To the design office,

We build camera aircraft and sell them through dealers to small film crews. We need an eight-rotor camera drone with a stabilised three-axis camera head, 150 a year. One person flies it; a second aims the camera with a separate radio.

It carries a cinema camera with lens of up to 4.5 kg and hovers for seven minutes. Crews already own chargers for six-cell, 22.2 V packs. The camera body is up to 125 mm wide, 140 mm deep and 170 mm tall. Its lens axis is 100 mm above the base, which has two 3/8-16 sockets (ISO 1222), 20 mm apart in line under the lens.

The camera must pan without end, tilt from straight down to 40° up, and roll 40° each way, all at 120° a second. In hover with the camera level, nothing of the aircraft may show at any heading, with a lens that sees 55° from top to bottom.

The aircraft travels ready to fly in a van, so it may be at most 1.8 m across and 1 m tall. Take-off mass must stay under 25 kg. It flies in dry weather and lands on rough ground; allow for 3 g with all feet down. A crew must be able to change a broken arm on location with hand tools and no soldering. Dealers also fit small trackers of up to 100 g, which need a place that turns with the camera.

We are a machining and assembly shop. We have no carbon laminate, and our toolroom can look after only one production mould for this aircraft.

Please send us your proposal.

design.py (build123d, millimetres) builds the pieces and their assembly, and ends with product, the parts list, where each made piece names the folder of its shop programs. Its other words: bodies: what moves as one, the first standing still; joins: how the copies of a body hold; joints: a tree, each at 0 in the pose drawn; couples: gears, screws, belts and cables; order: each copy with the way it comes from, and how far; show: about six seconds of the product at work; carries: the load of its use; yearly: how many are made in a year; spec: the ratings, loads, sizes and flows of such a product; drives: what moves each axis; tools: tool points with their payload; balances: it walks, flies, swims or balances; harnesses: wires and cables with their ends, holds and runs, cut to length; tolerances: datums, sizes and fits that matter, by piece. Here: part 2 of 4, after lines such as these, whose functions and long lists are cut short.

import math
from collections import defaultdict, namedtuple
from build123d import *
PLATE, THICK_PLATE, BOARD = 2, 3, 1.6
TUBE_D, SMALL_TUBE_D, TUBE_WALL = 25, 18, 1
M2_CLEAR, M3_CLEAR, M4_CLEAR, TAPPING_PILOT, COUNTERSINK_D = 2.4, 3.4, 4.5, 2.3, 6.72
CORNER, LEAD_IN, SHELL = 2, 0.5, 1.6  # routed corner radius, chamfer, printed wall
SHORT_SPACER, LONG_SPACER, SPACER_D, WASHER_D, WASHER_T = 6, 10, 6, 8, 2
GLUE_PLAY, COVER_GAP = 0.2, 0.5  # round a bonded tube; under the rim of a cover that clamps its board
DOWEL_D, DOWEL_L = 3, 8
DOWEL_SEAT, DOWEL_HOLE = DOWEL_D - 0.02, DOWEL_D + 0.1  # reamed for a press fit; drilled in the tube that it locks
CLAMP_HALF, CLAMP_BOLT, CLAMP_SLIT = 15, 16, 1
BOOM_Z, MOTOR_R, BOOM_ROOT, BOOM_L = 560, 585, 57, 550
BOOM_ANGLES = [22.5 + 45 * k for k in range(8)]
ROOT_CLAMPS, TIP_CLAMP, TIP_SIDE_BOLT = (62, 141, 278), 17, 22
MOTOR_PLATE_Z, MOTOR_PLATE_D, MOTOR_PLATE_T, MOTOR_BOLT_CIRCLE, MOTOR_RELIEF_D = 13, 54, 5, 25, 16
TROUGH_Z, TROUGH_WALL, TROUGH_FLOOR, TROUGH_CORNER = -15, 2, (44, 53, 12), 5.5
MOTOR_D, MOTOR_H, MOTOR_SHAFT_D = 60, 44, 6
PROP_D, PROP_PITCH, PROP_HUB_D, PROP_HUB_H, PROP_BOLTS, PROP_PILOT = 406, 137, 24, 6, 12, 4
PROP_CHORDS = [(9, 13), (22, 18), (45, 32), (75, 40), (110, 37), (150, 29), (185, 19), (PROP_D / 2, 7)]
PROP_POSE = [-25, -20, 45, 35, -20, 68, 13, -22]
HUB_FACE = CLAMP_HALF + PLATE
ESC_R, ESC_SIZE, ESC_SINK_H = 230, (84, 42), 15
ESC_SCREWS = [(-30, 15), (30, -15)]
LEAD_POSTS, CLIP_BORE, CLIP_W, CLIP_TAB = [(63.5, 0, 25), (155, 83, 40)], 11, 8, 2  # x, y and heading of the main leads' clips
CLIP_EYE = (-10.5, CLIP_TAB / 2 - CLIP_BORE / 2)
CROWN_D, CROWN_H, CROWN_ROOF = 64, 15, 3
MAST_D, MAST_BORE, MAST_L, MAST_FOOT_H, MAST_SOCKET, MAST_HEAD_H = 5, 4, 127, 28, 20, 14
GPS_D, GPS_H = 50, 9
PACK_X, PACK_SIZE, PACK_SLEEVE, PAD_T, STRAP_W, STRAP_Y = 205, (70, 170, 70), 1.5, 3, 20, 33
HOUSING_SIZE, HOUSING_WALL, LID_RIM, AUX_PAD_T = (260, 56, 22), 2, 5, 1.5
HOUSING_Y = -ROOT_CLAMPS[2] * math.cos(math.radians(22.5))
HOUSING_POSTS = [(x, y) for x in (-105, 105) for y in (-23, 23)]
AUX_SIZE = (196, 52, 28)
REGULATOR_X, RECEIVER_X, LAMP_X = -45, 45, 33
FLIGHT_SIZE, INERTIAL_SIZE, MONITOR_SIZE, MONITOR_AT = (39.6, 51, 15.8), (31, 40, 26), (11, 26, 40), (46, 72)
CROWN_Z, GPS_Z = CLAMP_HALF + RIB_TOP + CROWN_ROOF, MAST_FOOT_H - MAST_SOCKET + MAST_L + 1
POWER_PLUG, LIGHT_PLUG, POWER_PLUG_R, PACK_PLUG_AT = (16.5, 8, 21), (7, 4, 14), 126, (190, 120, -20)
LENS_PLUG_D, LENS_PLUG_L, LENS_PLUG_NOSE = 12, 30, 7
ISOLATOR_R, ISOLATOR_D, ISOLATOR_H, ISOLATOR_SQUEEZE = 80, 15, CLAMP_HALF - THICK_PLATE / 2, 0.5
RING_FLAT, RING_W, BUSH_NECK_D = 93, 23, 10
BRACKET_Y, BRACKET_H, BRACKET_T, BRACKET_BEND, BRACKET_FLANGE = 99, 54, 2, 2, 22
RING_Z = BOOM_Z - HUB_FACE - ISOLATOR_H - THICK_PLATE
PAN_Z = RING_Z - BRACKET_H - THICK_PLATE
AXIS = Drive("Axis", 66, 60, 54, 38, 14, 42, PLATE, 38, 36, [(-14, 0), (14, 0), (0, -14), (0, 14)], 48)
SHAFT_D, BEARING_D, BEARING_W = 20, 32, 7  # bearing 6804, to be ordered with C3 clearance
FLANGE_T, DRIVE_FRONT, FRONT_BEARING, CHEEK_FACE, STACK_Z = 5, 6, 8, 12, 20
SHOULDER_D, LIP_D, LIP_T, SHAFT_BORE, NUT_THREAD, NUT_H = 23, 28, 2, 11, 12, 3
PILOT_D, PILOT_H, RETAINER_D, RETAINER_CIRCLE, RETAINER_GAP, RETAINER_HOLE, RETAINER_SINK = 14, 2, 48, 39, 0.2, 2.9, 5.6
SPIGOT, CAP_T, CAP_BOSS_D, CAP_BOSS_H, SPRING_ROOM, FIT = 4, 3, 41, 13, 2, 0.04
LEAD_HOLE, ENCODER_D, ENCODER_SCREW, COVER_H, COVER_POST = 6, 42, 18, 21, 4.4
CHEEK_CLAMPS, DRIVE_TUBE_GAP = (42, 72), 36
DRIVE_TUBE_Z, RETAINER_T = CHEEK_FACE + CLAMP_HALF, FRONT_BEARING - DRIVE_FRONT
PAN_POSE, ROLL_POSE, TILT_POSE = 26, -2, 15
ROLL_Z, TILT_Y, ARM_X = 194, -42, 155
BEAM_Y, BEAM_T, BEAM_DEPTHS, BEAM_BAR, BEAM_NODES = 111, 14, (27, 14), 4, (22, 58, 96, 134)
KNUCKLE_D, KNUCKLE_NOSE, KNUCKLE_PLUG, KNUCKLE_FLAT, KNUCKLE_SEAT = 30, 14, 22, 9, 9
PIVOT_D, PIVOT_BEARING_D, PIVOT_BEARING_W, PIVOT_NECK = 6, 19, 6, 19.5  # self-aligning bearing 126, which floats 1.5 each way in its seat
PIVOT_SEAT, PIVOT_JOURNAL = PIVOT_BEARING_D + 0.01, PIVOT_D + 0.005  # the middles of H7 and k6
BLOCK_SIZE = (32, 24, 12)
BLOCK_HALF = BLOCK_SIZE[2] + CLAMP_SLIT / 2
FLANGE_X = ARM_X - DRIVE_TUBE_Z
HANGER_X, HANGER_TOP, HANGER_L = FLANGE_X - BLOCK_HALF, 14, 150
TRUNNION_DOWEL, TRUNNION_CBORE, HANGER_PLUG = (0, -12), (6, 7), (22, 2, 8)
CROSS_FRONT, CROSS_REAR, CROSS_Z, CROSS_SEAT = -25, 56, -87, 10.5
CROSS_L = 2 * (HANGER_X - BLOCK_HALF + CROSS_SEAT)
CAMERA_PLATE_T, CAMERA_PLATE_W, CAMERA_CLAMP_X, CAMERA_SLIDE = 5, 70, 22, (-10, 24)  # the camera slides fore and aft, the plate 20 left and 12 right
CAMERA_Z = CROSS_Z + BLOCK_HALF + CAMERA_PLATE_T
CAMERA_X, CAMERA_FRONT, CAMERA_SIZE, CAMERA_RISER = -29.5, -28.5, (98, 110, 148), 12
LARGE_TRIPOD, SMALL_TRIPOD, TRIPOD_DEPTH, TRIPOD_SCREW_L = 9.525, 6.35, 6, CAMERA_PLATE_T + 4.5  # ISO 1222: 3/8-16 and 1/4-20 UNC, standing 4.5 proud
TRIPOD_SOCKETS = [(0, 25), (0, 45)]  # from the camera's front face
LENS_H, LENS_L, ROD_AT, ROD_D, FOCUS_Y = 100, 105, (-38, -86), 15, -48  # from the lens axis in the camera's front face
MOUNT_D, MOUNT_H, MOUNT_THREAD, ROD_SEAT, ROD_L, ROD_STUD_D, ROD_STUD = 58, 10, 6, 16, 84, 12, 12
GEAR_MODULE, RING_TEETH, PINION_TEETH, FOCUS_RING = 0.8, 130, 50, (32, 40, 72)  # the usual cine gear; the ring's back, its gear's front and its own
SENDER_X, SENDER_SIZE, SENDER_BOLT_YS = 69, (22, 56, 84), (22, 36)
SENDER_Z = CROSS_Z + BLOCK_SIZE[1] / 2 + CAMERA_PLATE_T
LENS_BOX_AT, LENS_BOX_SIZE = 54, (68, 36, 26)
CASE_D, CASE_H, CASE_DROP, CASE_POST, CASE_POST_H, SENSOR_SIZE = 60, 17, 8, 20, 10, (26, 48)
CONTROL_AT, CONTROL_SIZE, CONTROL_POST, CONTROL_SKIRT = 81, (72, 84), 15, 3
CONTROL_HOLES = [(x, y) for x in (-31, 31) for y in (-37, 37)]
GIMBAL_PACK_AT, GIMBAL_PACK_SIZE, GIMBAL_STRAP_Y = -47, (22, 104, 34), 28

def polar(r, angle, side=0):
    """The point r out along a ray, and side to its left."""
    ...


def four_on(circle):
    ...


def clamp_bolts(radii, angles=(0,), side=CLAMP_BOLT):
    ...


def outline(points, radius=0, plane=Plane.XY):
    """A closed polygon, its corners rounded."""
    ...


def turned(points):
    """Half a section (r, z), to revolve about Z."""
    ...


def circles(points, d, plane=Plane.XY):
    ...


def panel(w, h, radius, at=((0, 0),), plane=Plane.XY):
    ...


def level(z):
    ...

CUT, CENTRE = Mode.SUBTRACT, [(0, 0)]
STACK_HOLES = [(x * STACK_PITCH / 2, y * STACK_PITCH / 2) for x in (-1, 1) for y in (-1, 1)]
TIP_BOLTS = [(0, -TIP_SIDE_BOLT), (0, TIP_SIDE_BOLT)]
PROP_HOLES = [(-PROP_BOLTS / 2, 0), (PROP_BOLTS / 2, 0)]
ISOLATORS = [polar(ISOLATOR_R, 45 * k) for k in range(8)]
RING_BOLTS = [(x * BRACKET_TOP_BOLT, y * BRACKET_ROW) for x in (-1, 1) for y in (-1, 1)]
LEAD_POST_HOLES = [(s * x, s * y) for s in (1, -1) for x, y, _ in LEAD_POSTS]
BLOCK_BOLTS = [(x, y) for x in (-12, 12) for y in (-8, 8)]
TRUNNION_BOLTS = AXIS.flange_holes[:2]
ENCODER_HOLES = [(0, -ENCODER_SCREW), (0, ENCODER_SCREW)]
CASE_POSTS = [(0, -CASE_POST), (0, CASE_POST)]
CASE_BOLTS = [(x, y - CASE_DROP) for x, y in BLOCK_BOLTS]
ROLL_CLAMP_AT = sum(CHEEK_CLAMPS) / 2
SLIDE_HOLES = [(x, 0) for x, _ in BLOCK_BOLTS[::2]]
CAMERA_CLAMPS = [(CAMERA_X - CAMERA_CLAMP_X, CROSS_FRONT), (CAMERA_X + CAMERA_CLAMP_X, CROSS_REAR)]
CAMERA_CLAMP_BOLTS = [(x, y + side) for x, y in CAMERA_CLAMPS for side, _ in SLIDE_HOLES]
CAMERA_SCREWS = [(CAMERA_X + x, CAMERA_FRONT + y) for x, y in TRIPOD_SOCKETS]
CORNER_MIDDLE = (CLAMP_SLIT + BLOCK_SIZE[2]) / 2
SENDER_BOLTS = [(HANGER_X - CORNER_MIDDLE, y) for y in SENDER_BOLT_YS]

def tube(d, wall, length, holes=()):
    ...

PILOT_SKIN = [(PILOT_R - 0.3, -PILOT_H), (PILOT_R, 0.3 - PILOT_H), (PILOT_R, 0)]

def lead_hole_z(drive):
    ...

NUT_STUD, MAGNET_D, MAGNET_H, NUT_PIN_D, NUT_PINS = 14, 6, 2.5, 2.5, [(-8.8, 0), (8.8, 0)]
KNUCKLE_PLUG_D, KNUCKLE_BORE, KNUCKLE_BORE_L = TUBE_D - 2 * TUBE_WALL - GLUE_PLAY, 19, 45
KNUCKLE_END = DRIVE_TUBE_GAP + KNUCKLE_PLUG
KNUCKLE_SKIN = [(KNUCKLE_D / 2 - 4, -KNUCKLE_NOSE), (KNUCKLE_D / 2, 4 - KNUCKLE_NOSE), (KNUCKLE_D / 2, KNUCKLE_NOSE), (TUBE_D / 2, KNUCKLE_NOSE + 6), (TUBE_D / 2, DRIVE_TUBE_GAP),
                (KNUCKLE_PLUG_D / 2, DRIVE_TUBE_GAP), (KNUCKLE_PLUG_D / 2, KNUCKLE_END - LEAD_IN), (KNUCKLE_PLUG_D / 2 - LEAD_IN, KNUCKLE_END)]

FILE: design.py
def make_pivot_knuckle():
    """Plugs the left side arm and carries the idler bearing of the tilt axis."""
    flat = Plane.YZ.offset(KNUCKLE_FLAT)
    with BuildPart() as part:
        revolve(turned([(0, -KNUCKLE_NOSE), *KNUCKLE_SKIN, (0, KNUCKLE_END)]), Axis.Z)
        extrude(circles(CENTRE, KNUCKLE_BORE, level(KNUCKLE_END)), -KNUCKLE_BORE_L, mode=CUT)
        extrude(panel(KNUCKLE_D, 2 * KNUCKLE_NOSE, 0, [(0, -1)], flat), KNUCKLE_D, mode=CUT)
        extrude(circles(CENTRE, PIVOT_SEAT, flat), -KNUCKLE_SEAT, mode=CUT)
        chamfer(part.faces().filter_by(Axis.X).sort_by(Axis.X)[-1].inner_wires()[0].edges(), LEAD_IN)
    return part.part


PIN_END = PIVOT_NECK + PIVOT_BEARING_W
PIN_SKIN = [*PILOT_SKIN, (AXIS.flange_d / 2 - LEAD_IN, 0), (AXIS.flange_d / 2, LEAD_IN), (AXIS.flange_d / 2, FLANGE_T), (7, FLANGE_T), (4.5, FLANGE_T + 2.5), (4.5, PIVOT_NECK),
            (PIVOT_JOURNAL / 2, PIVOT_NECK), (PIVOT_JOURNAL / 2, PIN_END - LEAD_IN), (PIVOT_JOURNAL / 2 - LEAD_IN, PIN_END)]


def make_pivot_pin():
    with BuildPart() as part:
        revolve(turned([(0, -PILOT_H), *PIN_SKIN, (0, PIN_END)]), Axis.Z)
        extrude(circles(TRUNNION_BOLTS, 3), FLANGE_T, mode=CUT)
    return part.part


TRUNNION_RECESS = PILOT_H + 0.3


def make_trunnion():
    """Sits on the pilot of the tilt shaft or pivot pin with two screws of its own; a dowel places the hanger (along Y) in its half bore."""
    split = level(CLAMP_SLIT / 2)
    with BuildPart() as part:
        extrude(circles(CENTRE, AXIS.flange_d, split), BLOCK_SIZE[2])
        extrude(circles(CENTRE, SMALL_TUBE_D, Plane.XZ), AXIS.flange_d, both=True, mode=CUT)
        extrude(circles(CENTRE, PILOT_D, level(BLOCK_HALF)), -TRUNNION_RECESS, mode=CUT)
        extrude(circles(BLOCK_BOLTS, 3), BLOCK_HALF, mode=CUT)
        extrude(circles(TRUNNION_BOLTS, M3_CLEAR), BLOCK_HALF, mode=CUT)
        extrude(circles(TRUNNION_BOLTS, TRUNNION_CBORE[0], split), TRUNNION_CBORE[1], mode=CUT)
        extrude(circles([TRUNNION_DOWEL], DOWEL_SEAT), BLOCK_HALF, mode=CUT)
    return part.part


def make_hanger_plug():
    """Closes a hanger's lower end; its rim keeps a slackened corner from sliding off."""
    rim, thick, deep = HANGER_PLUG
    with BuildPart() as part:
        extrude(circles(CENTRE, rim), thick)
        extrude(circles(CENTRE, SMALL_TUBE_D - 2 * TUBE_WALL - 2 * GLUE_PLAY), -deep)
        chamfer(part.edges().sort_by(Axis.Z)[0], LEAD_IN)
        extrude(circles(CENTRE, SMALL_TUBE_D - 2 * TUBE_WALL - 4), -deep, mode=CUT)
    return part.part


def cradle_clamp(screws, screw_hole):
    """Half a clamp for an 18 mm tube along Y."""
    with BuildPart() as part:
        extrude(panel(*BLOCK_SIZE[:2], 4, plane=level(CLAMP_SLIT / 2)), BLOCK_SIZE[2])
        extrude(circles(CENTRE, SMALL_TUBE_D, Plane.XZ), BLOCK_SIZE[1], both=True, mode=CUT)
        extrude(circles(screws, screw_hole), BLOCK_HALF, mode=CUT)
    return part.part


def make_cradle_clamp():
    return cradle_clamp(BLOCK_BOLTS, M3_CLEAR)


def make_tapped_cradle_clamp():
    """Carries the camera plate, and slides along its cross tube for balance."""
    return cradle_clamp(BLOCK_BOLTS + SLIDE_HOLES, 3)


CROSS_SEATS, CROSS_SEAT_D = [(CROSS_FRONT, 0), (CROSS_REAR, 0)], SMALL_TUBE_D + GLUE_PLAY


def corner_pattern(plane=Plane.XY):
    with BuildSketch(plane) as sketch:
        with Locations(((CROSS_FRONT + CROSS_REAR) / 2, 0)):
            SlotCenterToCenter(CROSS_REAR - CROSS_FRONT, BLOCK_SIZE[1])
        with Locations((sum(SENDER_BOLT_YS) / 2, 0)):
            SlotOverall(26, 13, mode=CUT)
        with Locations(*CROSS_SEATS):
            Circle(SMALL_TUBE_D / 2 - TUBE_WALL, mode=CUT)
    return sketch.sketch


def make_cradle_corner():
    """Takes both cross tubes against shoulders, and clamps on a hanger at the height that balances the camera."""
    _, high, thick = BLOCK_SIZE
    with BuildPart() as part:
        extrude(corner_pattern(level(CLAMP_SLIT / 2)), thick)
        extrude(circles(CENTRE, SMALL_TUBE_D, Plane.XZ), high, both=True, mode=CUT)
        extrude(circles(CROSS_SEATS, CROSS_SEAT_D, level(BLOCK_HALF)), -CROSS_SEAT, mode=CUT)
        extrude(circles(BLOCK_BOLTS, 3), BLOCK_HALF, mode=CUT)
        extrude(circles([(y, CORNER_MIDDLE) for y in SENDER_BOLT_YS], 3, Plane.XZ), high, mode=CUT)
    return part.part


def make_camera_plate():
    (x, first), (_, last) = CAMERA_SCREWS
    with BuildPart() as part:
        extrude(panel(CAMERA_PLATE_W, CROSS_REAR - CROSS_FRONT + BLOCK_SIZE[0] + 4, 6, [(x, (CROSS_FRONT + CROSS_REAR) / 2)]), CAMERA_PLATE_T)
        with BuildSketch():
            with Locations((x, (first + last + sum(CAMERA_SLIDE)) / 2)):
                SlotCenterToCenter(last - first + CAMERA_SLIDE[1] - CAMERA_SLIDE[0], 10, rotation=90)  # for 3/8-16 UNC camera screws in line under the lens axis
        extrude(amount=CAMERA_PLATE_T, mode=CUT)
        with Locations(*[(x, y, CAMERA_PLATE_T) for x, y in CAMERA_CLAMP_BOLTS]):
            CounterSinkHole(M3_CLEAR / 2, COUNTERSINK_D / 2, counter_sink_angle=90)  # ISO 10642 M3
    return part.part


def make_sender_plate():
    """Carries the video sender from the right corner, so that the camera plate slides without it."""
    left, right, end = SENDER_X - SENDER_SIZE[0] / 2, SENDER_X + SENDER_SIZE[0] / 2, HANGER_X - CLAMP_SLIT / 2
    front, rear = SENDER_BOLT_YS[0] - 6, SENDER_BOLT_YS[1] + 6
    with BuildPart() as part:
        extrude(outline([(left, -14), (right, -14), (right, front), (end, front), (end, rear), (right, rear), (left, front)], 4), CAMERA_PLATE_T)
        extrude(circles([(SENDER_X, 0)], 6.6), CAMERA_PLATE_T, mode=CUT)  # for a 1/4-20 UNC camera screw
        extrude(circles(SENDER_BOLTS, M3_CLEAR), CAMERA_PLATE_T, mode=CUT)
    return part.part


def make_sensor_case():
    """The drum on the right hanger's clamp, with the gimbal's inertial sensor inside."""
    with BuildPart() as part:
        extrude(circles(CENTRE, CASE_D, level(-3)), CASE_H + 3 - COVER_GAP)
        extrude(circles(CENTRE, CASE_D - 2 * SHELL, level(PLATE)), CASE_H, mode=CUT)
        extrude(circles(CENTRE, CASE_D - 2 * SHELL), -3, mode=CUT)
        extrude(circles(CASE_BOLTS, SPACER_D + 4), SHORT_SPACER - COVER_GAP)
        extrude(circles(CASE_BOLTS, SPACER_D + GLUE_PLAY), SHORT_SPACER, mode=CUT)  # for metal sleeves that bear the screws' force
        extrude(circles(CASE_POSTS, 7), CASE_POST_H)
        extrude(circles(CASE_POSTS, TAPPING_PILOT), CASE_POST_H, mode=CUT)
        extrude(panel(10, 10, 0, [(CASE_D / 2, 0)], level(CASE_POST_H)), CASE_H, mode=CUT)  # cable notch
    return part.part


def make_sensor_lid():
    drop = CASE_H - CASE_POST_H - BOARD
    with BuildPart() as part:
        extrude(circles(CENTRE, CASE_D), PLATE)
        chamfer(part.edges().sort_by(Axis.Z)[-1], 0.8)
        extrude(circles(CASE_POSTS, 7, level(1)), -drop - 1)
        extrude(circles(CASE_POSTS, M3_CLEAR), CASE_H, both=True, mode=CUT)
    return part.part


def make_sensor_board():
    with BuildPart() as part:
        extrude(panel(*SENSOR_SIZE, 4), BOARD)
        extrude(circles(CASE_POSTS, 3.2), BOARD, mode=CUT)
    return part.part


# ======== Standard parts
HEADS = {2: (3.8, 2, 1.5), 3: (5.5, 3, 2.5), SMALL_TRIPOD: (12, 3, 4), LARGE_TRIPOD: (16, 3, 5)}  # head diameter, head height, key
NUTS = {3: (5.5, 2.4, 4), 8: (13, 6.8, 9.2)}  # across flats, hexagon's height, whole height


def hexagon(flats, plane=Plane.XY):
    with BuildSketch(plane) as sketch:
        RegularPolygon(flats / 2, 6, major_radius=False)
    return sketch.sketch


def make_screw(d, length):
    head, high, key = HEADS[d]
    with BuildPart() as part:
        revolve(turned([(0, -length), (0.38 * d, -length), (d / 2, 0.12 * d - length), (d / 2, 0), (head / 2, 0), (head / 2, high), (0, high)]), Axis.Z)
        extrude(hexagon(key, level(high)), -0.55 * high, mode=CUT)
    return part.part


def make_button_screw(length):
    with BuildPart() as part:
        revolve(turned([(0, -length), (1.5, -length), (1.5, 0), (2.85, 0), (2.85, 0.25), (2.3, 1.1), (1.3, 1.65), (0, 1.65)]), Axis.Z)
        extrude(hexagon(2, level(1.65)), -1, mode=CUT)
    return part.part


def make_countersunk_screw(d, length):
    with BuildPart() as part:
        revolve(turned([(0, -length), (d / 2, -length), (d / 2, -0.62 * d), (1.12 * d, 0), (0, 0)]), Axis.Z)
        extrude(hexagon(d - 1), -0.43 * d, mode=CUT)
    return part.part


def make_dowel():
    with BuildPart() as part:
        extrude(circles(CENTRE, DOWEL_D), DOWEL_L)
        chamfer(part.edges().filter_by(GeomType.CIRCLE), 0.3)
    return part.part


def make_tapping_screw(length):
    with BuildPart() as part:
        revolve(turned([(0, -length), (0.3, -length), (1.45, 2.3 - length), (1.45, 0), (2.75, 0), (2.75, 1.4), (1.8, 2.4), (0, 2.4)]), Axis.Z)
        for size in ((3, 0.7), (0.7, 3)):
            extrude(panel(*size, 0, plane=level(2.4)), -1.3, mode=CUT)
    return part.part


def make_nut(d):
    flats, body, high = NUTS[d]
    with BuildPart() as part:
        extrude(hexagon(flats), body)
        extrude(circles(CENTRE, flats - 0.5), high)
        extrude(circles(CENTRE, d), high, mode=CUT)
    return part.part


def make_spacer(length):
    return tube(SPACER_D, 1.4, length)


def make_washer(d):
    return tube(d, (d - 3.2) / 2, WASHER_T)


def make_wave_spring():
    """Three waves, drawn 0.1 into the bearing and into the lip that it presses apart."""
    strip, steps = 0.4, 24
    swing = (SPRING_ROOM + 0.2 - strip) / 2
    inner, outer = (Edge.make_spline([Vector(*polar(r, 360 * k / steps), swing - 0.1 + swing * math.cos(3 * math.tau * k / steps)) for k in range(steps)], periodic=True) for r in (13.3, 15.7))
    with BuildPart() as part:
        add(Solid.extrude(Face.make_surface_from_curves(inner, outer), (0, 0, strip)))
    return part.part


def make_standoff():
    return tube(SPACER_D, 1.5, 2 * CLAMP_HALF)


def make_ring(bore, d, width):
    """A bearing ring, its edges broken."""
    with BuildPart() as part:
        extrude(circles(CENTRE, d), width)
        extrude(circles(CENTRE, bore), width, mode=CUT)
        chamfer(part.edges().filter_by(GeomType.CIRCLE), 0.3)
    return part.part


def make_magnet():
    with BuildPart() as part:
        extrude(circles(CENTRE, MAGNET_D), MAGNET_H)
    return part.part


def make_isolator_bush():
    """One of the pair that holds the ring on a post: z = 0 on the ring, the neck in its hole. Drawn at its free height."""
    bore, neck, r, top = SPACER_D / 2, BUSH_NECK_D / 2, ISOLATOR_D / 2, ISOLATOR_H + ISOLATOR_SQUEEZE
    with BuildPart() as part:
        revolve(turned([(bore, -1.4), (neck - 0.4, -1.4), (neck, -1), (neck, 0), (r, 0), (r, top - 1), (r - 1, top), (bore, top)]), Axis.Z)
    return part.part


def make_lead_clip():
    """A P-clip along X; z = 0 on the post."""
    with BuildPart() as part:
        extrude(circles([CLIP_EYE], CLIP_BORE + CLIP_TAB, Plane.YZ), CLIP_W / 2, both=True)
        extrude(panel(CLIP_W, CLIP_W / 2 - CLIP_EYE[0], 0, [(0, CLIP_W / 4 + CLIP_EYE[0] / 2)]), CLIP_TAB)
        extrude(circles([CLIP_EYE], CLIP_BORE, Plane.YZ), CLIP_W, both=True, mode=CUT)
        extrude(circles(CENTRE, M3_CLEAR), CLIP_TAB, mode=CUT)
    return part.part


def make_lead_grommet():
    """A rubber sleeve with a collar, squeezed into the lead hole of a drive housing."""
    bore, sleeve, collar = 2.4, LEAD_HOLE / 2 + 0.1, 4.25
    with BuildPart() as part:
        revolve(turned([(bore, -5.5), (sleeve - 0.3, -5.5), (sleeve, -4.5), (sleeve, 0), (collar, 0), (collar, 1), (bore + 0.5, 1), (bore, 0.5)]), Axis.Z)
    return part.part


# ======== Bought units
MOTOR_BEARINGS = (3, 28)  # 686


def make_motor_base():
    r = MOTOR_D / 2
    with BuildPart() as part:
        revolve(turned([(6.5, 0), (19, 0), (19, 2.5), (r - 4, 2.5), (r - 0.5, 9), (r - 0.5, 12.5), (r - 2, 12.5), (r - 2, 9), (r - 5, 5), (17, 5), (16, 8), (9, 8),
                        (9, 33), (6.5, 33), (6.5, 28), (5.5, 28), (5.5, 8), (6.5, 8)]), Axis.Z)
        extrude(circles(four_on(MOTOR_BOLT_CIRCLE), 3), 7, mode=CUT)
        for angle in (-30, 30, 150, 210):
            extrude(panel(15, 3, 1.4, [(0, 9.5)], Plane.YZ.rotated((0, 0, angle)).offset(20)), 12, mode=CUT)
        extrude(panel(11, 7, 3, [(0, 7)], Plane.YZ.offset(r - 5)), 5)  # lead grommet
    return part.part


def make_motor_stator():  # twelve wound teeth
    with BuildPart() as part:
        with BuildSketch(level(16)):
            Circle(13)
            with PolarLocations(24, 12):
                Rectangle(2, 9)
        extrude(amount=17)
        with BuildSketch(level(13.5)):
            with PolarLocations(0, 12):
                add(outline([(12, -2.6), (23.2, -5.2), (23.2, 5.2), (12, 2.6)]))
        extrude(amount=22)
        extrude(circles(CENTRE, 18), MOTOR_H, mode=CUT)
    return part.part


def make_motor_can():
    r = MOTOR_D / 2
    with BuildPart() as part:
        with BuildSketch(level(14)):
            Circle(r)
            Circle(r - 2, mode=CUT)
            with PolarLocations(r - 2.8, 14):  # magnets
                Rectangle(2.6, 9)
        extrude(amount=22)
    return part.part


def make_motor_bell():
    r, shaft = MOTOR_D / 2, MOTOR_SHAFT_D / 2
    with BuildPart() as part:
        revolve(turned([(0, 1), (shaft, 1), (shaft, 2.2), (4.5, 2.2), (4.5, 2.95), (shaft - 0.02, 2.95), (shaft - 0.02, 33), (4.2, 33), (4.2, 34), (10, 34), (11, 39), (r - 7, 39), (r - 4, 36), (r, 36),
                        (r - 1, 38.5), (r - 5, 42), (11, 42), (11, MOTOR_H), (PROP_PILOT / 2, MOTOR_H), (PROP_PILOT / 2, MOTOR_H + 4), (0, MOTOR_H + 4)]), Axis.Z)
        with BuildSketch(level(38)):
            with PolarLocations(0, 6):
                add(outline([(13, -4), (22, -8), (22, 8), (13, 4)]))
        extrude(amount=5, mode=CUT)
        extrude(circles(PROP_HOLES, 3, level(MOTOR_H)), -9, mode=CUT)
    return part.part


def blade_section(radius, chord, hand):
    """A cambered section set to the propeller's pitch; it flattens and thickens into the hub."""
    angle = min(math.degrees(math.atan(PROP_PITCH / (2 * math.pi * radius))), 20, radius - PROP_CHORDS[0][0])
    thick = max(0.07 * chord, 5.4 - radius / 12, 0.8)
    with BuildSketch(Plane.YZ.offset(radius) * Pos(0, PROP_HUB_H / 2) * Rot(0, 0, hand * angle)) as sketch:
        with BuildLine():
            nose, tail = (hand * 0.45 * chord, 0), (-hand * 0.55 * chord, 0)
            Spline(nose, (hand * 0.15 * chord, 0.6 * thick), tail)
            Spline(nose, (hand * 0.15 * chord, -0.4 * thick), tail)
        make_face()
    return sketch.sketch


def make_propeller(hand):
    """hand 1 lifts turning anticlockwise from above, -1 clockwise."""
    with BuildPart() as part:
        blade = loft([blade_section(r, chord, hand) for r, chord in PROP_CHORDS])
        add(blade.rotate(Axis.Z, 180))
        extrude(circles(CENTRE, PROP_HUB_D), PROP_HUB_H)
        extrude(circles(CENTRE, PROP_PILOT), PROP_HUB_H, mode=CUT)
        extrude(circles(PROP_HOLES, 3.2), PROP_HUB_H, mode=CUT)
    return part.part


def make_esc_heat_sink():
    """Hangs under z = 0, fins up."""
    w, d = ESC_SIZE[0] - 12, ESC_SIZE[1] - 4
    with BuildPart() as part:
        extrude(panel(w, d, 0), -ESC_SINK_H)
        extrude(panel(5, d, 0, [(x, 0) for x in range(-21, 22, 7)]), 4 - ESC_SINK_H, mode=CUT)
        extrude(circles(ESC_SCREWS, 3), -8, mode=CUT)
    return part.part


def make_esc_board():
    under = level(-ESC_SINK_H - BOARD)
    with BuildPart() as part:
        extrude(panel(*ESC_SIZE, 6, plane=under), BOARD)
        extrude(panel(7, 6, 0, [(x, y) for x in (14, 26) for y in (-11, 0, 11)], under), -1.5)  # bridge transistors
        extrude(panel(9, 9, 0, [(-6, 0)], under), -1.5)
        extrude(panel(12, 8, 1, [(-26, -8), (-26, 8)], under), -3.5)  # capacitors
    return part.part


def frameless_stator(drive):
    r, bore, top = drive.stator_d / 2, drive.rotor_d / 2 + 0.4, STACK_Z + drive.stack
    with BuildPart() as part:
        revolve(turned([(bore, STACK_Z), (bore + 1, STACK_Z - 2.5), (r - 2.5, STACK_Z - 2.5), (r - 2.5, STACK_Z), (r - LEAD_IN, STACK_Z), (r, STACK_Z + LEAD_IN), (r, top),
                        (r - 2.5, top), (r - 2.5, top + 3), (bore + 1, top + 3), (bore, top)]), Axis.Z)
    return part.part


def frameless_rotor(drive):
    with BuildPart() as part:
        extrude(circles(CENTRE, drive.rotor_d, level(STACK_Z)), drive.stack)
        extrude(circles(CENTRE, SHOULDER_D + FIT, level(STACK_Z)), drive.stack, mode=CUT)
    return part.part


def make_case(w, d, h, radius):
    """A battery or a cased module, standing on z = 0."""
    with BuildPart() as part:
        extrude(panel(w, d, 0), h)
        fillet(part.edges(), radius)
    return part.part


def make_flight_battery():
    """Its shrink sleeve leaves a window in each end."""
    w, d, h = PACK_SIZE
    with BuildPart() as part:
        add(make_case(w, d, h, 5))
        for s in (-1, 1):
            extrude(panel(w - 11, h - 12, 13, [(0, h / 2)], Plane.XZ.offset(s * d / 2)), PACK_SLEEVE, both=True, mode=CUT)
    return part.part


def make_avionics_battery():
    """Its sleeve slopes down over the leads at the left end."""
    w, d, h = AUX_SIZE
    with BuildPart() as part:
        extrude(panel(w, d, 0), h)
        fillet(part.edges().group_by(Axis.Z)[-1].sort_by(Axis.X)[0], 16)
        fillet([e for e in part.edges() if abs(e.center().Y) > 1 and e.center().Z > 1 and e.center().X < w / 4], 5)
    return part.part


def make_strap(w, h, radius):
    """A closed band along Y round a stack w wide and h high, whose upper corners are round."""
    with BuildPart() as part:
        for grow, mode in ((1.2, Mode.ADD), (0, CUT)):
            with BuildSketch(Plane.XZ) as band:
                with Locations((0, h / 2)):
                    Rectangle(w + 2 * grow, h + 2 * grow)
                fillet(band.vertices().group_by(Axis.Y)[-1], radius + grow)
            extrude(amount=STRAP_W / 2, both=True, mode=mode)
    return part.part


def make_status_lamp():
    """Its button is the safety switch."""
    with BuildPart() as part:
        add(make_case(25, 25, 8, 3))
        extrude(circles(CENTRE, 10, level(8)), 1.5)
    return part.part


def make_gps():
    r = GPS_D / 2
    with BuildPart() as part:
        revolve(turned([(0, 0), (r - 5, 0), (r, 2.5), (r, 5), (r - 4, 7.5), (r - 12, GPS_H), (0, GPS_H)]), Axis.Z)
    return part.part


def make_camera():
    """Body with riser, rod mount, lens mount, media module and battery module; the origin is on the lens axis, in the front face."""
    w, d, h = CAMERA_SIZE
    front, left, base = Plane.XZ, Plane.YZ.offset(-w / 2), CAMERA_RISER - LENS_H
    with BuildPart() as part:
        extrude(panel(w, h, 6, [(0, base + h / 2)], front), -d)
        chamfer(part.edges().group_by(Axis.Y)[0], 3)
        extrude(panel(w - 14, 84, 4, [(0, 42)], level(-LENS_H)), CAMERA_RISER)
        extrude(panel(28, 84, 5, [(w / 2 + 12, -16)], front.offset(-8)), 16 - d)
        extrude(panel(80, 110, 6, [(0, -27)], front.offset(-d)), -28)
        chamfer(part.edges().group_by(Axis.Y)[-1], 3)
        extrude(circles(CENTRE, 84, front), MOUNT_H)
        extrude(circles(CENTRE, MOUNT_D, front), MOUNT_H, mode=CUT)  # M58 x 0.75 lens mount
        extrude(circles([(w / 2 + 13, -34)], 11, front.offset(-8)), 4)  # record button
        extrude(circles([(x, z) for x in (-36, 36) for z in (-54, 42)], 6, front), 1.5)
        extrude(panel(60, 14, 2, [(22, base + h - 6)], front), 10)
        extrude(circles([(x, 10) for x in (0, 31)], 14, level(base + h - 1)), 10)
        extrude(circles([ROD_AT], 24, front.offset(-10)), ROD_SEAT + 10)
        extrude(circles([ROD_AT], ROD_STUD_D, front), ROD_SEAT, mode=CUT)  # M12 end of a 15 mm lens rod
        extrude(panel(44, 3, 1, [(6, z) for z in range(-78, -59, 6)], front), -3, mode=CUT)  # air inlet
        extrude(panel(4, 40, 1, [(y, -60) for y in range(20, 91, 14)], left), 2, mode=CUT)
        extrude(panel(d - 8, 1, 0, [(d / 2, 28)], left), 0.6, mode=CUT)  # seam of the side cover
        extrude(panel(44, 5, 2, [(44, base - CAMERA_RISER / 2)], left.offset(7)), -10)  # the riser's release lever
        extrude(panel(60, 4, 1, [(0, y) for y in range(50, 91, 8)], level(base + h)), -3, mode=CUT)  # air outlet
        extrude(circles(TRIPOD_SOCKETS, LARGE_TRIPOD, level(-LENS_H)), TRIPOD_DEPTH, mode=CUT)
    return part.part


def gear(teeth, plane=Plane.XY):
    """A spur gear of 20 degrees with a tooth on +X; each flank is an arc through three points of its involute."""
    pitch = GEAR_MODULE * teeth / 2
    radii = (pitch - 1.25 * GEAR_MODULE, pitch, pitch + GEAR_MODULE)
    pressure = [math.acos(pitch * math.cos(math.radians(20)) / r) for r in radii]
    roll = [math.degrees(math.tan(a) - a) for a in pressure]
    flank = [(r, 86 / teeth + roll[1] - turn) for r, turn in zip(radii, roll)]  # 90 would leave no backlash
    sides = [[polar(r, 360 * k / teeth + s * half) for r, half in flank[::-s]] for k in range(teeth) for s in (-1, 1)]
    edges = [e for side, after in zip(sides, sides[1:] + sides[:1]) for e in (Edge.make_three_point_arc(*side), Edge.make_line(side[-1], after[0]))]
    return plane * Face(Wire(edges))


BARREL_R = 44


def make_lens():
    back, _, front = FOCUS_RING
    with BuildPart() as part:
        revolve(turned([(0, -MOUNT_THREAD), (MOUNT_D / 2, -MOUNT_THREAD), (MOUNT_D / 2, 0), (38, 0), (38, 8), (50, 14), (52, 16), (52, 29), (48, 31), (48, back - FIT), (BARREL_R, back - FIT),
                        (BARREL_R, front + FIT), (46, front + FIT), (BARREL_R, front + 2), (BARREL_R, 82), (45.5, 83), (45.5, LENS_L - 10), (42.5, LENS_L - 10), (41, LENS_L - 20), (0, LENS_L - 20)]), Axis.Z)
    return part.part


def make_focus_ring():
    back, middle, front = FOCUS_RING
    with BuildPart() as part:
        extrude(circles(CENTRE, 94, level(back)), front - back)
        extrude(circles([polar(47.5, 10 * k) for k in range(36)], 3, level(middle + 6)), 20, mode=CUT)  # grip
        extrude(gear(RING_TEETH, level(back)), middle - back)
        extrude(circles(CENTRE, 2 * (BARREL_R + FIT)), front, mode=CUT)
    return part.part


def make_lens_rod():
    with BuildPart() as part:
        extrude(circles(CENTRE, ROD_D), ROD_L)
        extrude(circles(CENTRE, ROD_STUD_D), -ROD_STUD)
        extrude(circles(CENTRE, ROD_STUD_D, level(ROD_STUD)), ROD_L, mode=CUT)
    return part.part


def make_lens_glass():
    with BuildPart() as part:
        with BuildSketch(Plane.XZ):
            with BuildLine():
                crown = RadiusArc((40, 1), (0, 6), -162)
                Polyline(crown @ 1, (0, 0), (40, 0), crown @ 0)
            make_face()
        revolve(axis=Axis.Z)
    return part.part


FOCUS_AT, FOCUS_SLANT, FOCUS_T, PINION_ANGLE, PINION_T, PINION_SHAFT_D = (23, -86), 34, 22, -51, 6, 6
PINION_AT = polar(GEAR_MODULE * (RING_TEETH + PINION_TEETH) / 2, PINION_ANGLE)
FOCUS_SOCKET = Pos(FOCUS_AT[0], FOCUS_Y - FOCUS_T / 2, FOCUS_AT[1]) * Rot(0, 180 - FOCUS_SLANT, 0) * Pos(30, 0, 18)
KNOB_AT, KNOB_STUD, FOCUS_JAW = (-13, FOCUS_Y - 8, -62.5), 16, 7


def make_focus_motor():
    """In the camera's coordinates. A slit runs from the rod's bore up past the thumb screw, which draws it shut."""
    back, slit_x = Plane.XZ.offset(-FOCUS_Y), KNOB_AT[0] + FOCUS_JAW
    (x, z), knob_face = ROD_AT, Plane.YZ.offset(KNOB_AT[0])
    with BuildPart() as part:
        with BuildSketch(back):
            with Locations(FOCUS_AT):
                RectangleRounded(88, 36, 6, rotation=FOCUS_SLANT)
            with Locations(PINION_AT):
                Circle(14)
        extrude(amount=FOCUS_T)
        extrude(outline([(-41, -98), (-9, -108), (31, -72), (1, -56), (KNOB_AT[0], -56), (KNOB_AT[0], -74), (-41, -74)], 2, back), FOCUS_T - 6)
        extrude(circles([ROD_AT], 24, back), FOCUS_T - 4)
        extrude(circles([ROD_AT], ROD_D, back), FOCUS_T, mode=CUT)
        extrude(outline([(x, z), (slit_x, z + 5), (slit_x, -50), (slit_x - CLAMP_SLIT, -50), (slit_x - CLAMP_SLIT, z + 5 + CLAMP_SLIT), (x, z + CLAMP_SLIT)], plane=back), FOCUS_T, mode=CUT)
        extrude(circles([KNOB_AT[1:]], M4_CLEAR, knob_face), FOCUS_JAW, mode=CUT)
        extrude(circles([KNOB_AT[1:]], 4, knob_face), KNOB_STUD + 3, mode=CUT)
        extrude(circles([PINION_AT], PINION_SHAFT_D, back), FOCUS_T, mode=CUT)
        extrude(circles(CENTRE, LENS_PLUG_NOSE, Plane(FOCUS_SOCKET)), -LENS_PLUG_NOSE, mode=CUT)
    return part.part


def make_focus_pinion():
    """The focus motor's output: z = 0 on the case's back, the shaft through the case."""
    with BuildPart() as part:
        extrude(gear(PINION_TEETH, level(-PINION_T)), PINION_T - 0.1)
        extrude(circles(CENTRE, PINION_SHAFT_D - FIT, level(-1)), FOCUS_T + 2)
        extrude(circles(CENTRE, 9, level(FOCUS_T + 0.1)), 1.5)
    return part.part


def make_focus_knob():
    with BuildPart() as part:
        revolve(turned([(0, -KNOB_STUD), (2, -KNOB_STUD), (2, 0), (5, 0), (5, 4), (9, 5), (9, 22), (7, 25), (0, 25)]), Axis.Z)
        extrude(circles([polar(10, 60 * k) for k in range(6)], 4, level(8)), 20, mode=CUT)
    return part.part


def make_video_sender():
    w, d, h = SENDER_SIZE
    with BuildPart() as part:
        extrude(outline([(-w / 2, 0), (w / 2, 0), (w / 2, h), (0, h), (-w / 2, h - 36)], 2, Plane.XZ), d / 2, both=True)
        extrude(circles([(5, -18)], 6, level(h - 2)), 26)  # aerial
        extrude(circles([(5, -18)], 13, level(h + 24)), 24)
        fillet(part.edges().sort_by(Axis.Z)[-1], 5)
        extrude(circles(CENTRE, SMALL_TRIPOD), TRIPOD_DEPTH, mode=CUT)
    return part.part


def make_plug(w, t, length, male):
    """Half an in-line pair: it mates at z = 0, and its wires leave at the top."""
    with BuildPart() as part:
        extrude(panel(w, t, 0.4 * t), length)
        chamfer(part.edges().group_by(Axis.Z)[-1], t / 10)
        extrude(circles([(-w / 4, 0), (w / 4, 0)], t / 2), -length / 3 if male else length / 3, mode=Mode.ADD if male else CUT)
    return part.part


def make_lens_plug():
    r, nose = LENS_PLUG_D / 2, LENS_PLUG_NOSE
    with BuildPart() as part:
        revolve(turned([(0, -nose), (nose / 2, -nose), (nose / 2, 0), (r, 0), (r, 18), (r - 1, 19), (r - 2, LENS_PLUG_L), (0, LENS_PLUG_L)]), Axis.Z)
    return part.part


def make_lens_receiver():
    w, _, h = LENS_BOX_SIZE
    with BuildPart() as part:
        add(make_case(*LENS_BOX_SIZE, 2))
        extrude(circles([(0, h / 2)], LENS_PLUG_NOSE, Plane.YZ.offset(w / 2)), -LENS_PLUG_NOSE, mode=CUT)
    return part.part


def make_box_tie():
    """A cable tie round the front cross tube (along Z) and the lens receiver under it."""
    r, (_, d, h) = SMALL_TUBE_D / 2, LENS_BOX_SIZE
    with BuildPart() as part:
        for grow, mode in ((1, Mode.ADD), (0, CUT)):
            with BuildSketch():
                with BuildLine():
                    over = CenterArc((0, 0), r + grow, 36, 108)
                    Polyline(over @ 1, (-d / 2 - grow, grow / 2 - r), (-d / 2 - grow, -r - h - grow), (d / 2 + grow, -r - h - grow), (d / 2 + grow, grow / 2 - r), over @ 0)
                make_face()
            extrude(amount=2, both=True, mode=mode)
    return part.part


# ======== Where the copies stand, and the order in which they go together
PLACES, BODIES, JOINS = defaultdict(list), defaultdict(list), []
RIGHT, LEFT, REAR, FRONT = (1, 0, 0), (-1, 0, 0), (0, 1, 0), (0, -1, 0)
UP, DOWN, FLIP, HERE = (0, 0, 1), (0, 0, -1), Rot(180, 0, 0), Location()


def point(frame, *xyz):
    return [round(v, 3) for v in (frame * Pos(*xyz)).position]


def way(frame, *xyz):
    return [round(v, 6) for v in (frame * Pos(*xyz)).position - frame.position]


def facing(origin, x_dir, z_dir):
    return Plane(origin, x_dir, z_dir).location


def spots(points, z, turn=HERE):
    return [Pos(x, y, z) * turn for x, y in points]


def join(kind, these, those):
    JOINS.extend([a, b, kind] for a in these for b in those)

class Group:
    """A sub-assembly with its own frame: its copies are listed in the order in which they are fitted."""

    def __init__(self, name, body, frame, steps=None):
        self.name, self.body, self.frame, self.steps = name, body, frame, [] if steps is None else steps

    def at(self, place):
        """The same sub-assembly, worked on in another frame."""
        return Group(self.name, self.body, self.frame * place, self.steps)

    def copy(self, piece, place, body=None):
        PLACES[piece].append(self.frame * place)
        BODIES[body or self.body].append(f"{piece}-{len(PLACES[piece])}")
        return BODIES[body or self.body][-1]

    def step(self, names, comes=UP, travel=50, **how):
        self.steps.append({"put": names, **(how or {"from": way(self.frame, *comes), "travel": travel})})
        return names

    def put(self, piece, places=HERE, comes=UP, travel=50, body=None, **how):
        return self.step([self.copy(piece, p, body) for p in (places if isinstance(places, list) else [places])], comes, travel, **how)

    def take(self, other, comes=UP, travel=100):
        self.steps.append({"group": other.name, "steps": other.steps})
        self.step(["@" + other.name], comes, travel)

    def peg(self, plate, seats, comes):
        """Tube clamp halves, pressed by their pegs into a plate's upper or lower face."""
        halves = self.put("Tube clamp", [seat * FLIP if comes == UP else seat for seat in seats], comes, 20)
        join("press", halves, plate)
        return halves

    def pair(self, kind, place, aside):
        """An in-line socket, whose wires leave along the place's +Z, and its plug; both come from the side."""
        socket = self.put(f"{kind} socket", place, aside, 60)
        join("press", self.put(f"{kind} plug", place * FLIP, path=[way(self.frame * place, 0, 0, -10), [60 * v for v in way(self.frame, *aside)]]), socket)
        return socket

    def bolt(self, screw, points, head, nut, washers=False):
        """Screws that bear on one level, and their lock nuts on another."""
        turn, comes, goes = (HERE, UP, DOWN) if head > nut else (FLIP, DOWN, UP)
        if washers:
            self.put("Thick washer", spots(points, head, turn), comes, 10)
            head += WASHER_T * comes[2]
        self.put(screw, spots(points, head, turn), comes, abs(head - nut) + 10)
        self.put("Lock nut M3", spots(points, nut, turn * FLIP), goes, 10)


HUB = Pos(0, 0, BOOM_Z)
BOOMS = [HUB * Rot(0, 0, a) for a in BOOM_ANGLES]
MOTOR_SEAT = Pos(MOTOR_R, 0, MOTOR_PLATE_Z + MOTOR_PLATE_T)
PANNED = Rot(0, 0, PAN_POSE)
ROLLED = PANNED * Pos(0, 0, ROLL_Z) * Rot(0, ROLL_POSE, 0)
TILTED = ROLLED * Pos(0, TILT_Y, 0) * Rot(TILT_POSE, 0, 0)
PAN_DRIVE = PANNED * Pos(0, 0, PAN_Z) * FLIP
ROLL_DRIVE = PANNED * facing((0, BEAM_Y + BEAM_T, ROLL_Z), UP, (0, 1, 0))
TILT_DRIVE = ROLLED * facing((FLANGE_X, TILT_Y, 0), (0, 1, 0), (1, 0, 0))
RIG_SEAT = Pos(CAMERA_X, CAMERA_FRONT, CAMERA_Z + LENS_H)
RIG = TILTED * RIG_SEAT
LENS_SEAT = RIG * facing((0, -MOUNT_H, 0), RIGHT, FRONT) * Rot(0, 0, PINION_ANGLE)
PINION_SEAT = RIG * facing((PINION_AT[0], FOCUS_Y, PINION_AT[1]), RIGHT, FRONT) * Rot(0, 0, PINION_ANGLE + 180 / PINION_TEETH)
ALONG_X = Rot(0, 90, 0)
DECK_TOP = HUB_FACE + SHORT_SPACER + PLATE
FLIGHT_X, INERTIAL_X, POST_END = -46, 44, -HUB_FACE - 2 * CLAMP_HALF
CLIP_SEATS = [Pos(x, y, POST_END) * Rot(0, 0, heading) * FLIP for x, y, heading in LEAD_POSTS]
TRAY_SEATS, HOUSING_SEAT = [Rot(0, 0, a) * Pos(0, 0, HUB_FACE) for a in (0, 180)], Pos(0, HOUSING_Y, HUB_FACE)


def build_boom(k):
    boom = Group(f"boom {k + 1}", "airframe", BOOMS[k])
    tip, rotor = boom.at(Pos(MOTOR_R, 0, 0)), f"rotor {k + 1}"
    spun = MOTOR_SEAT * Rot(0, 0, PROP_POSE[k] - BOOM_ANGLES[k])
    boom.step([boom.copy("Motor base", MOTOR_SEAT), boom.copy("Motor stator", MOTOR_SEAT), *[boom.copy("Motor bearing", MOTOR_SEAT * Pos(0, 0, z)) for z in MOTOR_BEARINGS],
               boom.copy("Motor bell", spun, rotor), boom.copy("Motor can", spun, rotor)])
    seat = Group(f"motor plate {k + 1}", "airframe", tip.frame)
    join("press", seat.put("Motor plate"), seat.put("Dowel", Pos(-TIP_CLAMP, 0, MOTOR_PLATE_Z + MOTOR_PLATE_T - DOWEL_L)))
    tip.take(seat, DOWN)
    tip.put("Motor screw, thread lock", spots(four_on(MOTOR_BOLT_CIRCLE), MOTOR_PLATE_Z, FLIP), DOWN)
    spar = boom.put("Boom", Pos(BOOM_ROOT, 0, 0) * ALONG_X, DOWN)
    join("clamp", tip.put("Mount cradle", comes=DOWN), spar)
    tip.put("Mount screw, thread lock", spots(TIP_BOLTS, TROUGH_Z - TROUGH_WALL, FLIP), DOWN)
    return boom


def build_airframe():
    hub = Group("airframe", "airframe", HUB)
    lower = hub.put("Centre plate", Pos(0, 0, -HUB_FACE))
    seats = [Rot(0, 0, a) * Pos(r, 0, 0) for a in BOOM_ANGLES for r in ROOT_CLAMPS]
    hub.peg(lower, seats, UP)
    power = Group("power board", "airframe", HUB * Pos(0, 0, -HUB_FACE) * FLIP)  # all its leads are soldered and trimmed on the bench
    power.put("Distribution board", Pos(0, 0, SHORT_SPACER))
    power.put("Screw M3x16, thread lock", spots(STACK_HOLES, SHORT_SPACER + BOARD))
    power.put("Short spacer", spots(STACK_HOLES, 0), DOWN)
    hub.take(power, DOWN)
    hub.put("Hub standoff", spots(STACK_HOLES, -CLAMP_HALF))  # board and deck come off without opening the hub
    hub.put("Hub standoff", spots(ISOLATORS + LEAD_POST_HOLES, -HUB_FACE, FLIP), DOWN)
    hub.put("Screw M3x10, thread lock", spots(ISOLATORS + LEAD_POST_HOLES, -CLAMP_HALF))
    for a in BOOM_ANGLES:
        esc = hub.at(Rot(0, 0, a) * Pos(ESC_R, 0, -HUB_FACE))
        sink, board = esc.step([esc.copy("Speed controller sink", HERE), esc.copy("Speed controller", HERE)], DOWN)
        join("glue", [board], [sink])  # thermal adhesive, as sold
        esc.put("Screw M3x8, thread lock", spots(ESC_SCREWS, PLATE))
        join("glue", esc.pair("Power", facing((POWER_PLUG_R - ESC_R, 0, -POWER_PLUG[1] / 2), FRONT, LEFT), DOWN), lower)  # foam tape

    upper = Group("upper plate", "airframe", HUB)
    plate = upper.put("Centre plate", Pos(0, 0, CLAMP_HALF))
    caps = upper.peg(plate, seats, DOWN)
    hub.take(upper)
    trays = hub.put("Battery tray", TRAY_SEATS)
    nose = hub.at(HOUSING_SEAT)
    housing = nose.put("Front housing")
    hub.bolt("Screw M3x40", clamp_bolts(ROOT_CLAMPS[:2], BOOM_ANGLES) + clamp_bolts(ROOT_CLAMPS[2:], BOOM_ANGLES[1:3]), HUB_FACE, -HUB_FACE)
    hub.bolt("Screw M3x45", clamp_bolts(ROOT_CLAMPS[2:], BOOM_ANGLES[:1] + BOOM_ANGLES[3:]), HUB_FACE + PLATE, -HUB_FACE, washers=True)
    for k, a in enumerate(BOOM_ANGLES):  # every tube slides into slack clamps, which are tightened after it
        hub.take(build_boom(k), (*polar(1, a), 0), 250)
        join("clamp", [caps[len(ROOT_CLAMPS) * k]], [f"Boom-{k + 1}"])
    hub.put("Short spacer", spots(STACK_HOLES, HUB_FACE))
    deck = hub.put("Electronics deck", Pos(0, 0, DECK_TOP - PLATE))
    hub.put("Screw M3x16, thread lock", spots(STACK_HOLES, DECK_TOP))

    join("glue", hub.put("Flight controller", Pos(FLIGHT_X, 0, DECK_TOP)) + hub.put("Inertial unit", Pos(INERTIAL_X, 0, DECK_TOP)), deck)
    join("glue", nose.put("Regulator", Pos(REGULATOR_X, 5, PLATE)) + nose.put("Receiver", Pos(RECEIVER_X, 5, PLATE) * Rot(0, 0, 90)) + nose.put("Status lamp", Pos(LAMP_X, 14, 0) * FLIP, DOWN, 20), housing)
    join("glue", nose.put("Housing lid", Pos(0, 0, HOUSING_SIZE[2])), nose.put("Avionics pad", Pos(0, 0, HOUSING_SIZE[2] + PLATE)))
    nose.put("Lid screw", spots(HOUSING_POSTS, HOUSING_SIZE[2] + PLATE))
    ribs = hub.put("Dome rib", [Rot(0, 0, a) * Pos(0, THICK_PLATE / 2, CLAMP_HALF) * Rot(90, 0, 0) for a in BOOM_ANGLES], travel=100)
    mast = Group("mast", "airframe", HUB * Pos(0, 0, CROWN_Z))
    crown = mast.put("Dome crown", Pos(0, 0, -CROWN_H))
    foot = mast.put("Mast foot")
    mast.put("Mast nut", Pos(0, 0, -CROWN_ROOF) * FLIP, DOWN)
    rod = mast.put("Mast", Pos(0, 0, MAST_FOOT_H - MAST_SOCKET))
    head = mast.put("Mast head", Pos(0, 0, GPS_Z - MAST_HEAD_H))
    join("glue", foot + head, rod)
    join("glue", mast.put("GPS", Pos(0, 0, GPS_Z)), head)  # foam tape
    join("glue", ribs, plate + crown)
    hub.take(mast)

    cage = Group("suspension", "airframe", Pos(0, 0, RING_Z))
    cage.put("Isolator ring")
    cage.put("Gimbal bracket", [Rot(0, 0, a) * Pos(0, -BRACKET_Y, -BRACKET_H) for a in (0, 180)], DOWN)
    cage.bolt("Screw M3x12", RING_BOLTS, THICK_PLATE, -BRACKET_T)
    join("glue", cage.pair("Light", Pos(0, -BRACKET_Y - LIGHT_PLUG[1] / 2, -20), FRONT), ["Gimbal bracket-1"])  # foam tape
    # The ring lies between two rubber bushes on each post, so the rubber is only squeezed, and the washers hold the gimbal even without it.
    hub.put("Isolator bush", spots(ISOLATORS, RING_Z + THICK_PLATE - BOOM_Z), DOWN)
    hub.take(cage, DOWN)
    hub.put("Isolator bush", spots(ISOLATORS, RING_Z - BOOM_Z, FLIP), DOWN, 20)
    hub.put("Isolator washer", spots(ISOLATORS, POST_END, FLIP), DOWN, 10)
    hub.put("Screw M3x10, thread lock", spots(ISOLATORS, POST_END - WASHER_T, FLIP), DOWN)
    hub.put("Lead clip", [Rot(0, 0, a) * seat for a in (0, 180) for seat in CLIP_SEATS], DOWN)
    hub.put("Screw M3x8, thread lock", spots(LEAD_POST_HOLES, POST_END - CLIP_TAB, FLIP), DOWN)
    for side, tray in zip(TRAY_SEATS, trays):
        bay = hub.at(side * Pos(PACK_X, 0, 0))
        join("glue", bay.put("Battery pad", Pos(0, 0, PLATE)) + bay.put("Cell monitor", Pos(*MONITOR_AT, PLATE)), [tray])  # tape
    return hub


def strap_batteries(hub):
    for k, side in enumerate(TRAY_SEATS, 1):
        bay = hub.at(side * Pos(PACK_X, 0, 0))
        pack = bay.put("Flight battery", Pos(0, 0, PLATE + PAD_T))
        join("tie", bay.put("Battery strap", spots([(0, -STRAP_Y), (0, STRAP_Y)], 0), in_place="wound"), pack + [f"Battery tray-{k}"])
    nose = hub.at(HOUSING_SEAT)
    pack = nose.put("Avionics battery", Pos(0, 0, HOUSING_SIZE[2] + PLATE + AUX_PAD_T))
    join("tie", nose.put("Housing strap", Pos(10, 0, 0) * Rot(0, 0, 90), in_place="wound"), pack + ["Front housing-1"])


def build_drive(name, drive, frame, body, output, pose):
    """Housing, front bearing, motor and shaft; the shaft belongs to the output body and stands turned by pose."""
    unit, turn = Group(f"{name} drive", body, frame), Rot(0, 0, pose)
    housing = unit.put(f"{drive.name} housing")
    _, inner = unit.step([unit.copy("Bearing outer ring", Pos(0, 0, FRONT_BEARING)), unit.copy("Bearing inner ring", Pos(0, 0, FRONT_BEARING), output)], DOWN)
    unit.put("Bearing retainer", Pos(0, 0, FRONT_BEARING) * FLIP, DOWN)
    unit.put("Retainer screw, thread lock", spots(four_on(RETAINER_CIRCLE), DRIVE_FRONT, FLIP), DOWN)
    join("press", unit.put("Lead grommet", facing((0, -drive.d / 2, lead_hole_z(drive)), RIGHT, FRONT), FRONT, 10), housing)
    join("glue", unit.put(f"{drive.name} motor stator", travel=70), housing)
    if drive.nose_d:
        unit.put("Front cheek", Pos(0, 0, CHEEK_FACE - PLATE), DOWN)
        unit.put("Screw M3x8, thread lock", spots(four_on(drive.bolt_circle), CHEEK_FACE - PLATE, FLIP), DOWN)
    join("press", [inner], unit.put(f"{drive.name} shaft", turn, DOWN, 90, output))  # a tube through the lip backs the inner ring
    rotor = Group(f"{name} rotor", output, frame * turn)
    sleeve = rotor.put(f"{drive.name} sleeve")
    join("glue", rotor.put(f"{drive.name} motor rotor", travel=70), sleeve)
    unit.take(rotor)
    return unit


def close_drive(unit, drive, output):
    """Rear bearing, nut, magnet, wave spring, cap and encoder. All of it, and the rotor sleeve, slides off again."""
    unit.step([unit.copy("Bearing outer ring", Pos(0, 0, drive.rear)), unit.copy("Bearing inner ring", Pos(0, 0, drive.rear), output)])
    nut = unit.put("Shaft nut, thread lock", Pos(0, 0, drive.rear + BEARING_W), body=output)
    join("glue", unit.put("Encoder magnet", Pos(0, 0, drive.rear + BEARING_W + NUT_H - MAGNET_H), body=output), nut)
    unit.put("Wave spring", Pos(0, 0, drive.rear + BEARING_W))
    unit.put(f"{drive.name} cap")
    unit.put("Screw M3x10, thread lock" if drive.nose_d else "Screw M3x12, thread lock", spots(four_on(drive.bolt_circle), drive.end + drive.plate + CAP_T))
    board = drive.rear + CAP_BOSS_H
    unit.put("Encoder board", Pos(0, 0, board))
    if drive.nose_d:
        unit.put("Encoder cover", Pos(0, 0, drive.end + drive.plate + CAP_T))
        unit.put("Screw M2x10, thread lock", spots(ENCODER_HOLES, board + BOARD + COVER_POST))
    else:
        unit.put("Screw M2x6, thread lock", spots(ENCODER_HOLES, board + BOARD))


def build_tilt_arm():
    """Tilt drive between two cheeks, on the right side arm."""
    unit, seats = build_drive("tilt", AXIS, TILT_DRIVE, "roll", "tilt", TILT_POSE), spots([(x, 0) for x in CHEEK_CLAMPS], DRIVE_TUBE_Z)
    caps = unit.peg(["Front cheek-2"], seats, UP)
    rear = Group("rear cheek", "roll", TILT_DRIVE)
    rear.peg(rear.put("Rear cheek", Pos(0, 0, AXIS.end)), seats, DOWN)
    unit.take(rear)
    unit.bolt("Screw M3x40", clamp_bolts(CHEEK_CLAMPS), CHEEK_FACE - PLATE, AXIS.end + PLATE)
    spar = unit.put("Side arm", Pos(DRIVE_TUBE_GAP, 0, DRIVE_TUBE_Z) * ALONG_X, RIGHT)
    join("clamp", caps[:1], spar)
    close_drive(unit, AXIS, "tilt")
    return unit, spar


def build_roll_post():
    """Roll drive on the down tube, with the gimbal's controller, battery and receiver on its back."""
    post = build_drive("roll", AXIS, ROLL_DRIVE, "pan", "roll", ROLL_POSE)
    stem = Group("down tube", "pan", ROLL_DRIVE * Pos(0, 0, DRIVE_TUBE_Z))
    spar = stem.put("Down tube", Pos(DRIVE_TUBE_GAP, 0, 0) * ALONG_X)
    collar = stem.at(Pos(ROLL_CLAMP_AT, 0, 0) * Rot(0, 0, 90))
    join("clamp", collar.put("Roll clamp", FLIP, DOWN), spar)
    collar.put("Roll clamp")
    collar.bolt("Screw M3x35", CENTRE, -CLAMP_HALF, CLAMP_HALF)  # through the tube
    post.take(stem)
    post.put("Back plate", Pos(0, 0, AXIS.end))
    post.bolt("Screw M3x40", clamp_bolts(CHEEK_CLAMPS), CHEEK_FACE - PLATE, AXIS.end + PLATE)
    close_drive(post, AXIS, "roll")
    back = post.at(Pos(0, 0, AXIS.end + PLATE))
    control = back.at(Pos(CONTROL_AT, 0, 0))
    control.put("Long spacer", spots(CONTROL_HOLES, 0))
    control.put("Gimbal board", Pos(0, 0, LONG_SPACER))
    control.put("Controller cover", Pos(0, 0, LONG_SPACER + BOARD))
    control.bolt("Screw M3x35", CONTROL_HOLES, LONG_SPACER + BOARD + CONTROL_POST, -PLATE)
    join("glue", back.put("Receiver", Pos(-74, -30, 0) * Rot(0, 0, 90)), ["Back plate-1"])  # foam tape
    pack = back.put("Gimbal battery", Pos(GIMBAL_PACK_AT, 0, 0))
    join("tie", back.put("Gimbal strap", spots([(GIMBAL_PACK_AT, s * GIMBAL_STRAP_Y) for s in (-1, 1)], -PLATE), in_place="wound"), pack + ["Back plate-1"])
    return post, spar


def build_cradle():
    """The base that slides up the two hangers."""
    cradle = Group("cradle", "tilt", TILTED)
    sides = [cradle.at(facing((s * HANGER_X, 0, CROSS_Z), REAR, (s, 0, 0))) for s in (-1, 1)]
    corners = sides[0].put("Cradle corner", FLIP)
    tubes = cradle.put("Cross tube", [Pos(-CROSS_L / 2, y, CROSS_Z) * ALONG_X for y in (CROSS_FRONT, CROSS_REAR)], RIGHT)
    join("glue", corners + sides[1].put("Cradle corner", FLIP), tubes)
    for k, side in enumerate(sides, 1):
        join("clamp", side.put("Cradle clamp"), [f"Hanger-{k}"])
        side.put("Screw M3x20, thread lock", spots(BLOCK_BOLTS, BLOCK_HALF))
    for seat, spar in zip(spots(CAMERA_CLAMPS, CROSS_Z, Rot(0, 0, 90)), tubes):
        cradle.put("Tapped cradle clamp", seat)
        below = cradle.at(seat * FLIP)
        join("clamp", below.put("Cradle clamp"), [spar])
        below.put("Screw M3x20, thread lock", spots(BLOCK_BOLTS, BLOCK_HALF))
    cradle.put("Camera plate", Pos(0, 0, CAMERA_Z - CAMERA_PLATE_T))
    cradle.put("Countersunk screw, thread lock", spots(CAMERA_CLAMP_BOLTS, CAMERA_Z))
    cradle.put("Sender plate", Pos(0, 0, SENDER_Z - CAMERA_PLATE_T))
    cradle.put("Screw M3x10, thread lock", spots(SENDER_BOLTS, SENDER_Z))
    return cradle


CASE_SEAT = facing((HANGER_X - BLOCK_HALF, 0, -CASE_DROP), (0, 1, 0), (-1, 0, 0))
LENS_BOX_Z = CROSS_Z - SMALL_TUBE_D / 2 - LENS_BOX_SIZE[2]


def fit_camera(cradle):
    cradle.put("Video sender", Pos(SENDER_X, 0, SENDER_Z), FRONT, 120)
    cradle.put("Sender screw", Pos(SENDER_X, 0, SENDER_Z - CAMERA_PLATE_T) * FLIP, DOWN)
    rig = Group("camera", "tilt", RIG)
    rig.put("Camera")
    barrel, glass, _ = rig.step([Group("", "tilt", LENS_SEAT).copy(*part) for part in (("Lens", HERE), ("Lens glass", Pos(0, 0, LENS_L - 20)), ("Focus ring", HERE, "focus ring"))], FRONT)
    join("glue", [glass], [barrel])
    rod = rig.put("Lens rod", facing((ROD_AT[0], -ROD_SEAT, ROD_AT[1]), RIGHT, FRONT), FRONT, 120)
    focus = rig.step([rig.copy("Focus motor", HERE), Group("", "focus", PINION_SEAT).copy("Focus pinion", HERE)], FRONT, 120)[:1]
    rig.put("Focus knob", facing(KNOB_AT, UP, LEFT), LEFT, 20)
    join("clamp", focus, rod)
    cradle.take(rig, FRONT, 250)
    cradle.put("Camera screw", spots(CAMERA_SCREWS, CAMERA_Z - CAMERA_PLATE_T, FLIP), DOWN)
    box = cradle.put("Lens receiver", Pos(LENS_BOX_AT, CROSS_FRONT, LENS_BOX_Z), DOWN)
    ties = cradle.put("Receiver tie", [facing((LENS_BOX_AT + x, CROSS_FRONT, CROSS_Z), REAR, RIGHT) for x in (-22, 8)], in_place="tied")
    join("tie", ties, box + ["Cross tube-1"])
    for case, socket in ((focus, RIG_SEAT * FOCUS_SOCKET), (box, Pos(LENS_BOX_AT + LENS_BOX_SIZE[0] / 2, CROSS_FRONT, LENS_BOX_Z + LENS_BOX_SIZE[2] / 2) * ALONG_X)):
        join("press", cradle.at(socket).put("Lens plug", travel=10), case)  # a push-pull latch
